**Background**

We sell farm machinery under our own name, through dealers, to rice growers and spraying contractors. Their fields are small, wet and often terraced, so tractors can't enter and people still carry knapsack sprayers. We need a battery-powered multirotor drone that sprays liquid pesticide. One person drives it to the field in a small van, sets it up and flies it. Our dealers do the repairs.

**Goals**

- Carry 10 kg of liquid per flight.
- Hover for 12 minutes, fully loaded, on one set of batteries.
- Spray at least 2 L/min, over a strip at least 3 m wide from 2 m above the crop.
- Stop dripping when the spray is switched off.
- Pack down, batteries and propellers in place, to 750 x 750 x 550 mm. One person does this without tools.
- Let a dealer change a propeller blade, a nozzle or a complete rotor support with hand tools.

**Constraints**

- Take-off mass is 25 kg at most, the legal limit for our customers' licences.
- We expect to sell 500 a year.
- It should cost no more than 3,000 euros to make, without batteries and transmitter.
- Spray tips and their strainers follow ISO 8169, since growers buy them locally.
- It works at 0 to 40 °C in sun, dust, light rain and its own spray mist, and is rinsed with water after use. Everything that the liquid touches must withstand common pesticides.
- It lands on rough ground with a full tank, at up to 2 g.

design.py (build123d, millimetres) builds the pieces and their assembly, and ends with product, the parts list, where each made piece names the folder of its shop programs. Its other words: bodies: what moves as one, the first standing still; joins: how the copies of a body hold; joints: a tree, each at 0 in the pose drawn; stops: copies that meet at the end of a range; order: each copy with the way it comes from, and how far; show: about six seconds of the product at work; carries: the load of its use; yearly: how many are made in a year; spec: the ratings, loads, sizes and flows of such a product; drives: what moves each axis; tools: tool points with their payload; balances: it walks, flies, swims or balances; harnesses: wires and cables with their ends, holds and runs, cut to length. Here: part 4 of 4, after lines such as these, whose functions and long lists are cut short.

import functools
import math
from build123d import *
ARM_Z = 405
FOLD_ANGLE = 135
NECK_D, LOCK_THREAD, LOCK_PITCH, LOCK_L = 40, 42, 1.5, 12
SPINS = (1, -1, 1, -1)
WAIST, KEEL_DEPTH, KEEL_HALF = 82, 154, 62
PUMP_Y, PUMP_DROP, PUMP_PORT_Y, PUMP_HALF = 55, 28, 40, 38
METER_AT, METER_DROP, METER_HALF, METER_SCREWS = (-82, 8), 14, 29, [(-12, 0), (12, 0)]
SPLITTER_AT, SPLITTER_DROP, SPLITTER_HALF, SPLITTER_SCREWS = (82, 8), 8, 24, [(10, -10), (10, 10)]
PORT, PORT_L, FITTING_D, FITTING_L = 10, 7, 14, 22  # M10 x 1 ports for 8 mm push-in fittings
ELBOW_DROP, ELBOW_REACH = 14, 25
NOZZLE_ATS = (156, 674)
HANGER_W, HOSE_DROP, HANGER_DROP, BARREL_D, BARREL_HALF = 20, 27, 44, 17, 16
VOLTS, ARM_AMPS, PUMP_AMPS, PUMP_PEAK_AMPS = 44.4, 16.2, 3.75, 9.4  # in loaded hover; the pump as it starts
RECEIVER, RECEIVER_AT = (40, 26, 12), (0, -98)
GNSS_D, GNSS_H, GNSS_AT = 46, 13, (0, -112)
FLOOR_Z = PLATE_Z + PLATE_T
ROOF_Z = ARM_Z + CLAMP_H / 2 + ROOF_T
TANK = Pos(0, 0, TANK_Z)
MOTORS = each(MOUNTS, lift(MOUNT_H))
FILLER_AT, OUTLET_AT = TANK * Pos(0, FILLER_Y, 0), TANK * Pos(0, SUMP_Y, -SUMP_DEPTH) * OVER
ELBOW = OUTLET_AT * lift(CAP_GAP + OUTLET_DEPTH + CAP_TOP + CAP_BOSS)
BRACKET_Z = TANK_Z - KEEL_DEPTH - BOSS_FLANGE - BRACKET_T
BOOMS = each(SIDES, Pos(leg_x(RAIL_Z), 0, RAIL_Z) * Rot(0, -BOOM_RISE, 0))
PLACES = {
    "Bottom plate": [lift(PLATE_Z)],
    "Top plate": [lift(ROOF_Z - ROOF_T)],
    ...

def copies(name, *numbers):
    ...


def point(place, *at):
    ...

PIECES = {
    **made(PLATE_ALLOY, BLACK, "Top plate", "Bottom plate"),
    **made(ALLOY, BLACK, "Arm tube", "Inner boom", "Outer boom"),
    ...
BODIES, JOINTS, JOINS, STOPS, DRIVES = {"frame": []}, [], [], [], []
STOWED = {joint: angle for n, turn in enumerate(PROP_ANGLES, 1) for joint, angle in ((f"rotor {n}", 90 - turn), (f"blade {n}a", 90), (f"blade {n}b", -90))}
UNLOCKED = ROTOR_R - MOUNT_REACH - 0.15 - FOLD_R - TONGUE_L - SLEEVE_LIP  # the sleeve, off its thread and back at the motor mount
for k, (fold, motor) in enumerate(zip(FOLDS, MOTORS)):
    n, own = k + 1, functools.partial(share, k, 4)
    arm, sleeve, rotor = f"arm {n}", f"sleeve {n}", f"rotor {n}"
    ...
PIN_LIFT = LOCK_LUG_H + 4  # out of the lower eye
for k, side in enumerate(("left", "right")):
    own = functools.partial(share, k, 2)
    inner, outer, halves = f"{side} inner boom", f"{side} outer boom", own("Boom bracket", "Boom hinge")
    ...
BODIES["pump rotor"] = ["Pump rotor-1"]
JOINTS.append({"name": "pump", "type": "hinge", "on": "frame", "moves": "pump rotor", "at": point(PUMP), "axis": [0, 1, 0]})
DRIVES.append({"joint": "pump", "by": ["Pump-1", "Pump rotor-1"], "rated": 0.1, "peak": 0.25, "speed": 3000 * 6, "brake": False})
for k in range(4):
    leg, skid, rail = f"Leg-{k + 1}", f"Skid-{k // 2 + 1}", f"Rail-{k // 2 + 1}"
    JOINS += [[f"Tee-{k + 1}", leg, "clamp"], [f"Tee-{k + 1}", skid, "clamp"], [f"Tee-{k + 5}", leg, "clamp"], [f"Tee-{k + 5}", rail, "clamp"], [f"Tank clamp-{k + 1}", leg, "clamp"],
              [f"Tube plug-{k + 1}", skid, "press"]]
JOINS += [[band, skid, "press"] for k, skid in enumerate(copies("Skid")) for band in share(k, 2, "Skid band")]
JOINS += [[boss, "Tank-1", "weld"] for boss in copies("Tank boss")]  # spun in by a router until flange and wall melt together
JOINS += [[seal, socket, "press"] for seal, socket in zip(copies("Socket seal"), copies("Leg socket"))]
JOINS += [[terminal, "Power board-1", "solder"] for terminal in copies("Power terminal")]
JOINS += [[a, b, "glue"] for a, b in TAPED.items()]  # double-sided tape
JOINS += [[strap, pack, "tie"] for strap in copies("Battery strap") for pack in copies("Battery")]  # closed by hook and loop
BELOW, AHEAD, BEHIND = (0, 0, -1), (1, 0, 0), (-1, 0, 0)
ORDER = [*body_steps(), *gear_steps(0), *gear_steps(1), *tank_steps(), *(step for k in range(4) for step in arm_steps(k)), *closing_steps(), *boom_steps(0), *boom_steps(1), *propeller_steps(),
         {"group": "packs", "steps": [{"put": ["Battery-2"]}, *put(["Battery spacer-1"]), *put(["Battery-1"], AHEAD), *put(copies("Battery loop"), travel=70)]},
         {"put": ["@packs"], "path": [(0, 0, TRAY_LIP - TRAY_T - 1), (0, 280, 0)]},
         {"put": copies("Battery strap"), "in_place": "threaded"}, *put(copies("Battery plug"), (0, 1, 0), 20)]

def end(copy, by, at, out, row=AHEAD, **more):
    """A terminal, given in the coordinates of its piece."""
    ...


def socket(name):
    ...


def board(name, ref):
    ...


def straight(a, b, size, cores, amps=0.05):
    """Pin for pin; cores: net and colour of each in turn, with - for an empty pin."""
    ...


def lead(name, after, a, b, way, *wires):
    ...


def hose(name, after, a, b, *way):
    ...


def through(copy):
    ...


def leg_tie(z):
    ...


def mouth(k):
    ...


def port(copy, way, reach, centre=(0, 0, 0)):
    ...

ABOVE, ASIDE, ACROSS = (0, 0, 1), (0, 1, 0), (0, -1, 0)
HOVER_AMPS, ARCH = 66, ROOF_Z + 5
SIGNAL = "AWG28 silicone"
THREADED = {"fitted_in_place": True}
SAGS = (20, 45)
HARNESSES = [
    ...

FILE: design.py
    lead("Motor commands", "@belly", socket("motors"), board("Power", "J11"), [48], SIGNAL, "M1 white, M2 yellow, M3 green, M4 blue, GND black"),
    lead("Radio", "@belly", socket("radio"), end("Radio receiver-1", "lead", (11, 6, RECEIVER[2]), ABOVE), [140, [14, -40, ARCH]], SIGNAL, "+5V red, SBUS white, GND black"),
    lead("Satellites", "Satellite receiver-1", socket("satellites"), end("Satellite receiver-1", "lead", (0, GNSS_D / 2, 5), ASIDE), [100], SIGNAL, "+5V red, TX white, RX yellow, SCL green, SDA blue, GND black"),
    lead("Lamp", "@belly", socket("lamp"), end("Status lamp-1", "lead", (0, 0, 6), ABOVE), [150, [20, 50, ARCH]], SIGNAL, "+5V red, RED white, GREEN green, GND black", 0.1),
    lead("Regulator supply", "@belly", board("Power", "J13"), board("Regulator", "J1"), [62], "AWG20 silicone", "GND black, VPUMP red", 1.2),
    lead("Pump command", "@belly", socket("pump"), board("Regulator", "J3"), [116, [-40, 10, ARCH], [-84, 12, ARM_Z + 12]], SIGNAL, "SPRAY white, EMPTY yellow, GND black"),
    {"name": "Pump and meter", "after": "@tank",
     "ends": {"drive": board("Regulator", "J2") | {"keyed": "a black housing, labelled 12 V"} | THREADED, "count": board("Regulator", "J4") | THREADED, "pump": end("Pump-1", "lead", (-22, -30, 0), BEHIND, ASIDE, pitch=3), "meter": end("Flow meter-1", "lead", (18, 0, 0), AHEAD, ASIDE)},
     "holds": {"floor": {"by": "tape", "on": "Bottom plate-1", "at": [-62, 54, FLOOR_Z + 2.8], "along": [1, 1, 0]}, "belly": through("Pump grommet-1"), "high": leg_tie(315), "middle": leg_tie(265), "low": leg_tie(157),
               "edge": {"by": "tape", "on": "Pump bracket-1", "at": [-92, 28, BRACKET_Z - 2.9], "along": AHEAD}},
     "runs": [["drive", 75, [-72, 28, ROOF_Z - 1], "floor"], ["count", 58, "floor"], ["edge", 82, "pump"], ["edge", 74, [-48, 20, 96], "meter"],
              {"via": ["floor", 110, [-35, 100, ARM_Z - 8], "belly", 140, [-70, 120, 348], "high", 54, "middle", 118, "low", 149, "edge"], "cover": "braid"}],
     "wires": straight("drive", "pump", "AWG18 silicone", "PUMP black, +12V red", PUMP_AMPS) + straight("count", "meter", "AWG26 silicone", "+5V red, FLOW yellow, GND black")},
    hose("Outlet hose", "@pump", port("Outlet elbow-1", AHEAD, ELBOW_REACH, (0, 0, ELBOW_DROP)), port("Flow meter-1", ACROSS, METER_HALF), 120),
    hose("Suction hose", "@pump", port("Flow meter-1", ASIDE, METER_HALF), port("Pump-1", BEHIND, PUMP_HALF, (0, PUMP_PORT_Y, 0)), 85),
    hose("Pressure hose", "@pump", port("Pump-1", AHEAD, PUMP_HALF, (0, PUMP_PORT_Y, 0)), port("Hose tee-1", ASIDE, SPLITTER_HALF), 91),
    hose("Left feed hose", "Boom nut-2", port("Hose tee-1", AHEAD, SPLITTER_HALF), mouth(1), 285, [215, 4, 35]),
    hose("Right feed hose", "Boom nut-4", port("Hose tee-1", ACROSS, SPLITTER_HALF), mouth(4), 510, [40, -50, 45], [-90, -30, 30], [-215, -6, 60]),
    *(hose(f"{side} boom hose", f"Boom nut-{2 * k + 2}", mouth(3 * k + 2), mouth(3 * k + 3), length, point(BOOMS[k], sum(NOZZLE_ATS) / 2, 0, -HOSE_DROP - SAGS[k])) for k, (side, length) in enumerate((("Left", 447), ("Right", 455)))),
]

TURNS = 4 * 360
ARM_NUMBERS = range(1, 5)
SHOW = [
    {"move": {**{f"rotor {n}": spin * TURNS for n, spin in zip(ARM_NUMBERS, SPINS)}, "pump": TURNS}, "seconds": 3, "steady": True},
    {"move": {**STOWED, **{f"rotor {n}": spin * TURNS + STOWED[f"rotor {n}"] for n, spin in zip(ARM_NUMBERS, SPINS)}, **{f"sleeve {n}.{way}": to for n in ARM_NUMBERS for way, to in (("turn", 360 * LOCK_L / LOCK_PITCH), ("slide", UNLOCKED))}, **{name: PIN_LIFT for name in BODIES if name.endswith(" pin")}}, "seconds": 1},
    {"move": {"left boom root": 90, "right boom root": 90}, "seconds": 0.8},
    {"move": {**{f"fold {n}": FOLD_ANGLE for n in ARM_NUMBERS}, "left boom middle": 180, "right boom middle": 180}, "seconds": 2},
]

product = {
    "name": "Ten-litre folding crop-spraying quadcopter",
    "yearly": 500,
    "pieces": PIECES,
    "bodies": BODIES,
    "joins": JOINS,
    "joints": JOINTS,
    "stops": STOPS,
    "drives": DRIVES,
    "tools": [{"on": "Tank-1", "at": point(TANK, 0, 0, -WAIST), "payload_kg": 10}],
    "balances": True,
    "harnesses": HARNESSES,
    "order": ORDER,
    "show": SHOW,
    "carries": [{"on": ["Tank-1"], "newtons": 100}],
    "spec": {
        "size": [1800, None, 495],
        "grams": 16000,  # dry, with batteries and wiring, by estimate; 14,500 were allowed
        "volts": VOLTS,
        "watts": round(VOLTS * HOVER_AMPS, -2),
        "run_hours": 0.2,
        "loads": [*({"on": mount, "newtons": 146, "way": ABOVE, "at": point(motor)} for mount, motor in zip(copies("Motor mount"), MOTORS)), {"on": "Tank-1", "newtons": 410, "way": BELOW},
                  {"in": "Nozzle body-1", "bar": 3.5}],  # full thrust, and what liquid, packs and pump weigh under it; pump pressure
        "flows": [{"of": "water", "bar": 0, "in": point(FILLER_AT, 0, 0, -40), "out": point(ELBOW, ELBOW_REACH - 2, 0, ELBOW_DROP), "bore": 5},
                  {"of": "water", "bar": 3.5, "in": point(PLACES["Hose fitting"][2], 0, 0, FITTING_L - 2), "out": point(PLACES["Spray tip"][1], 0, 0, 11.5), "bore": 1}],
    },
}
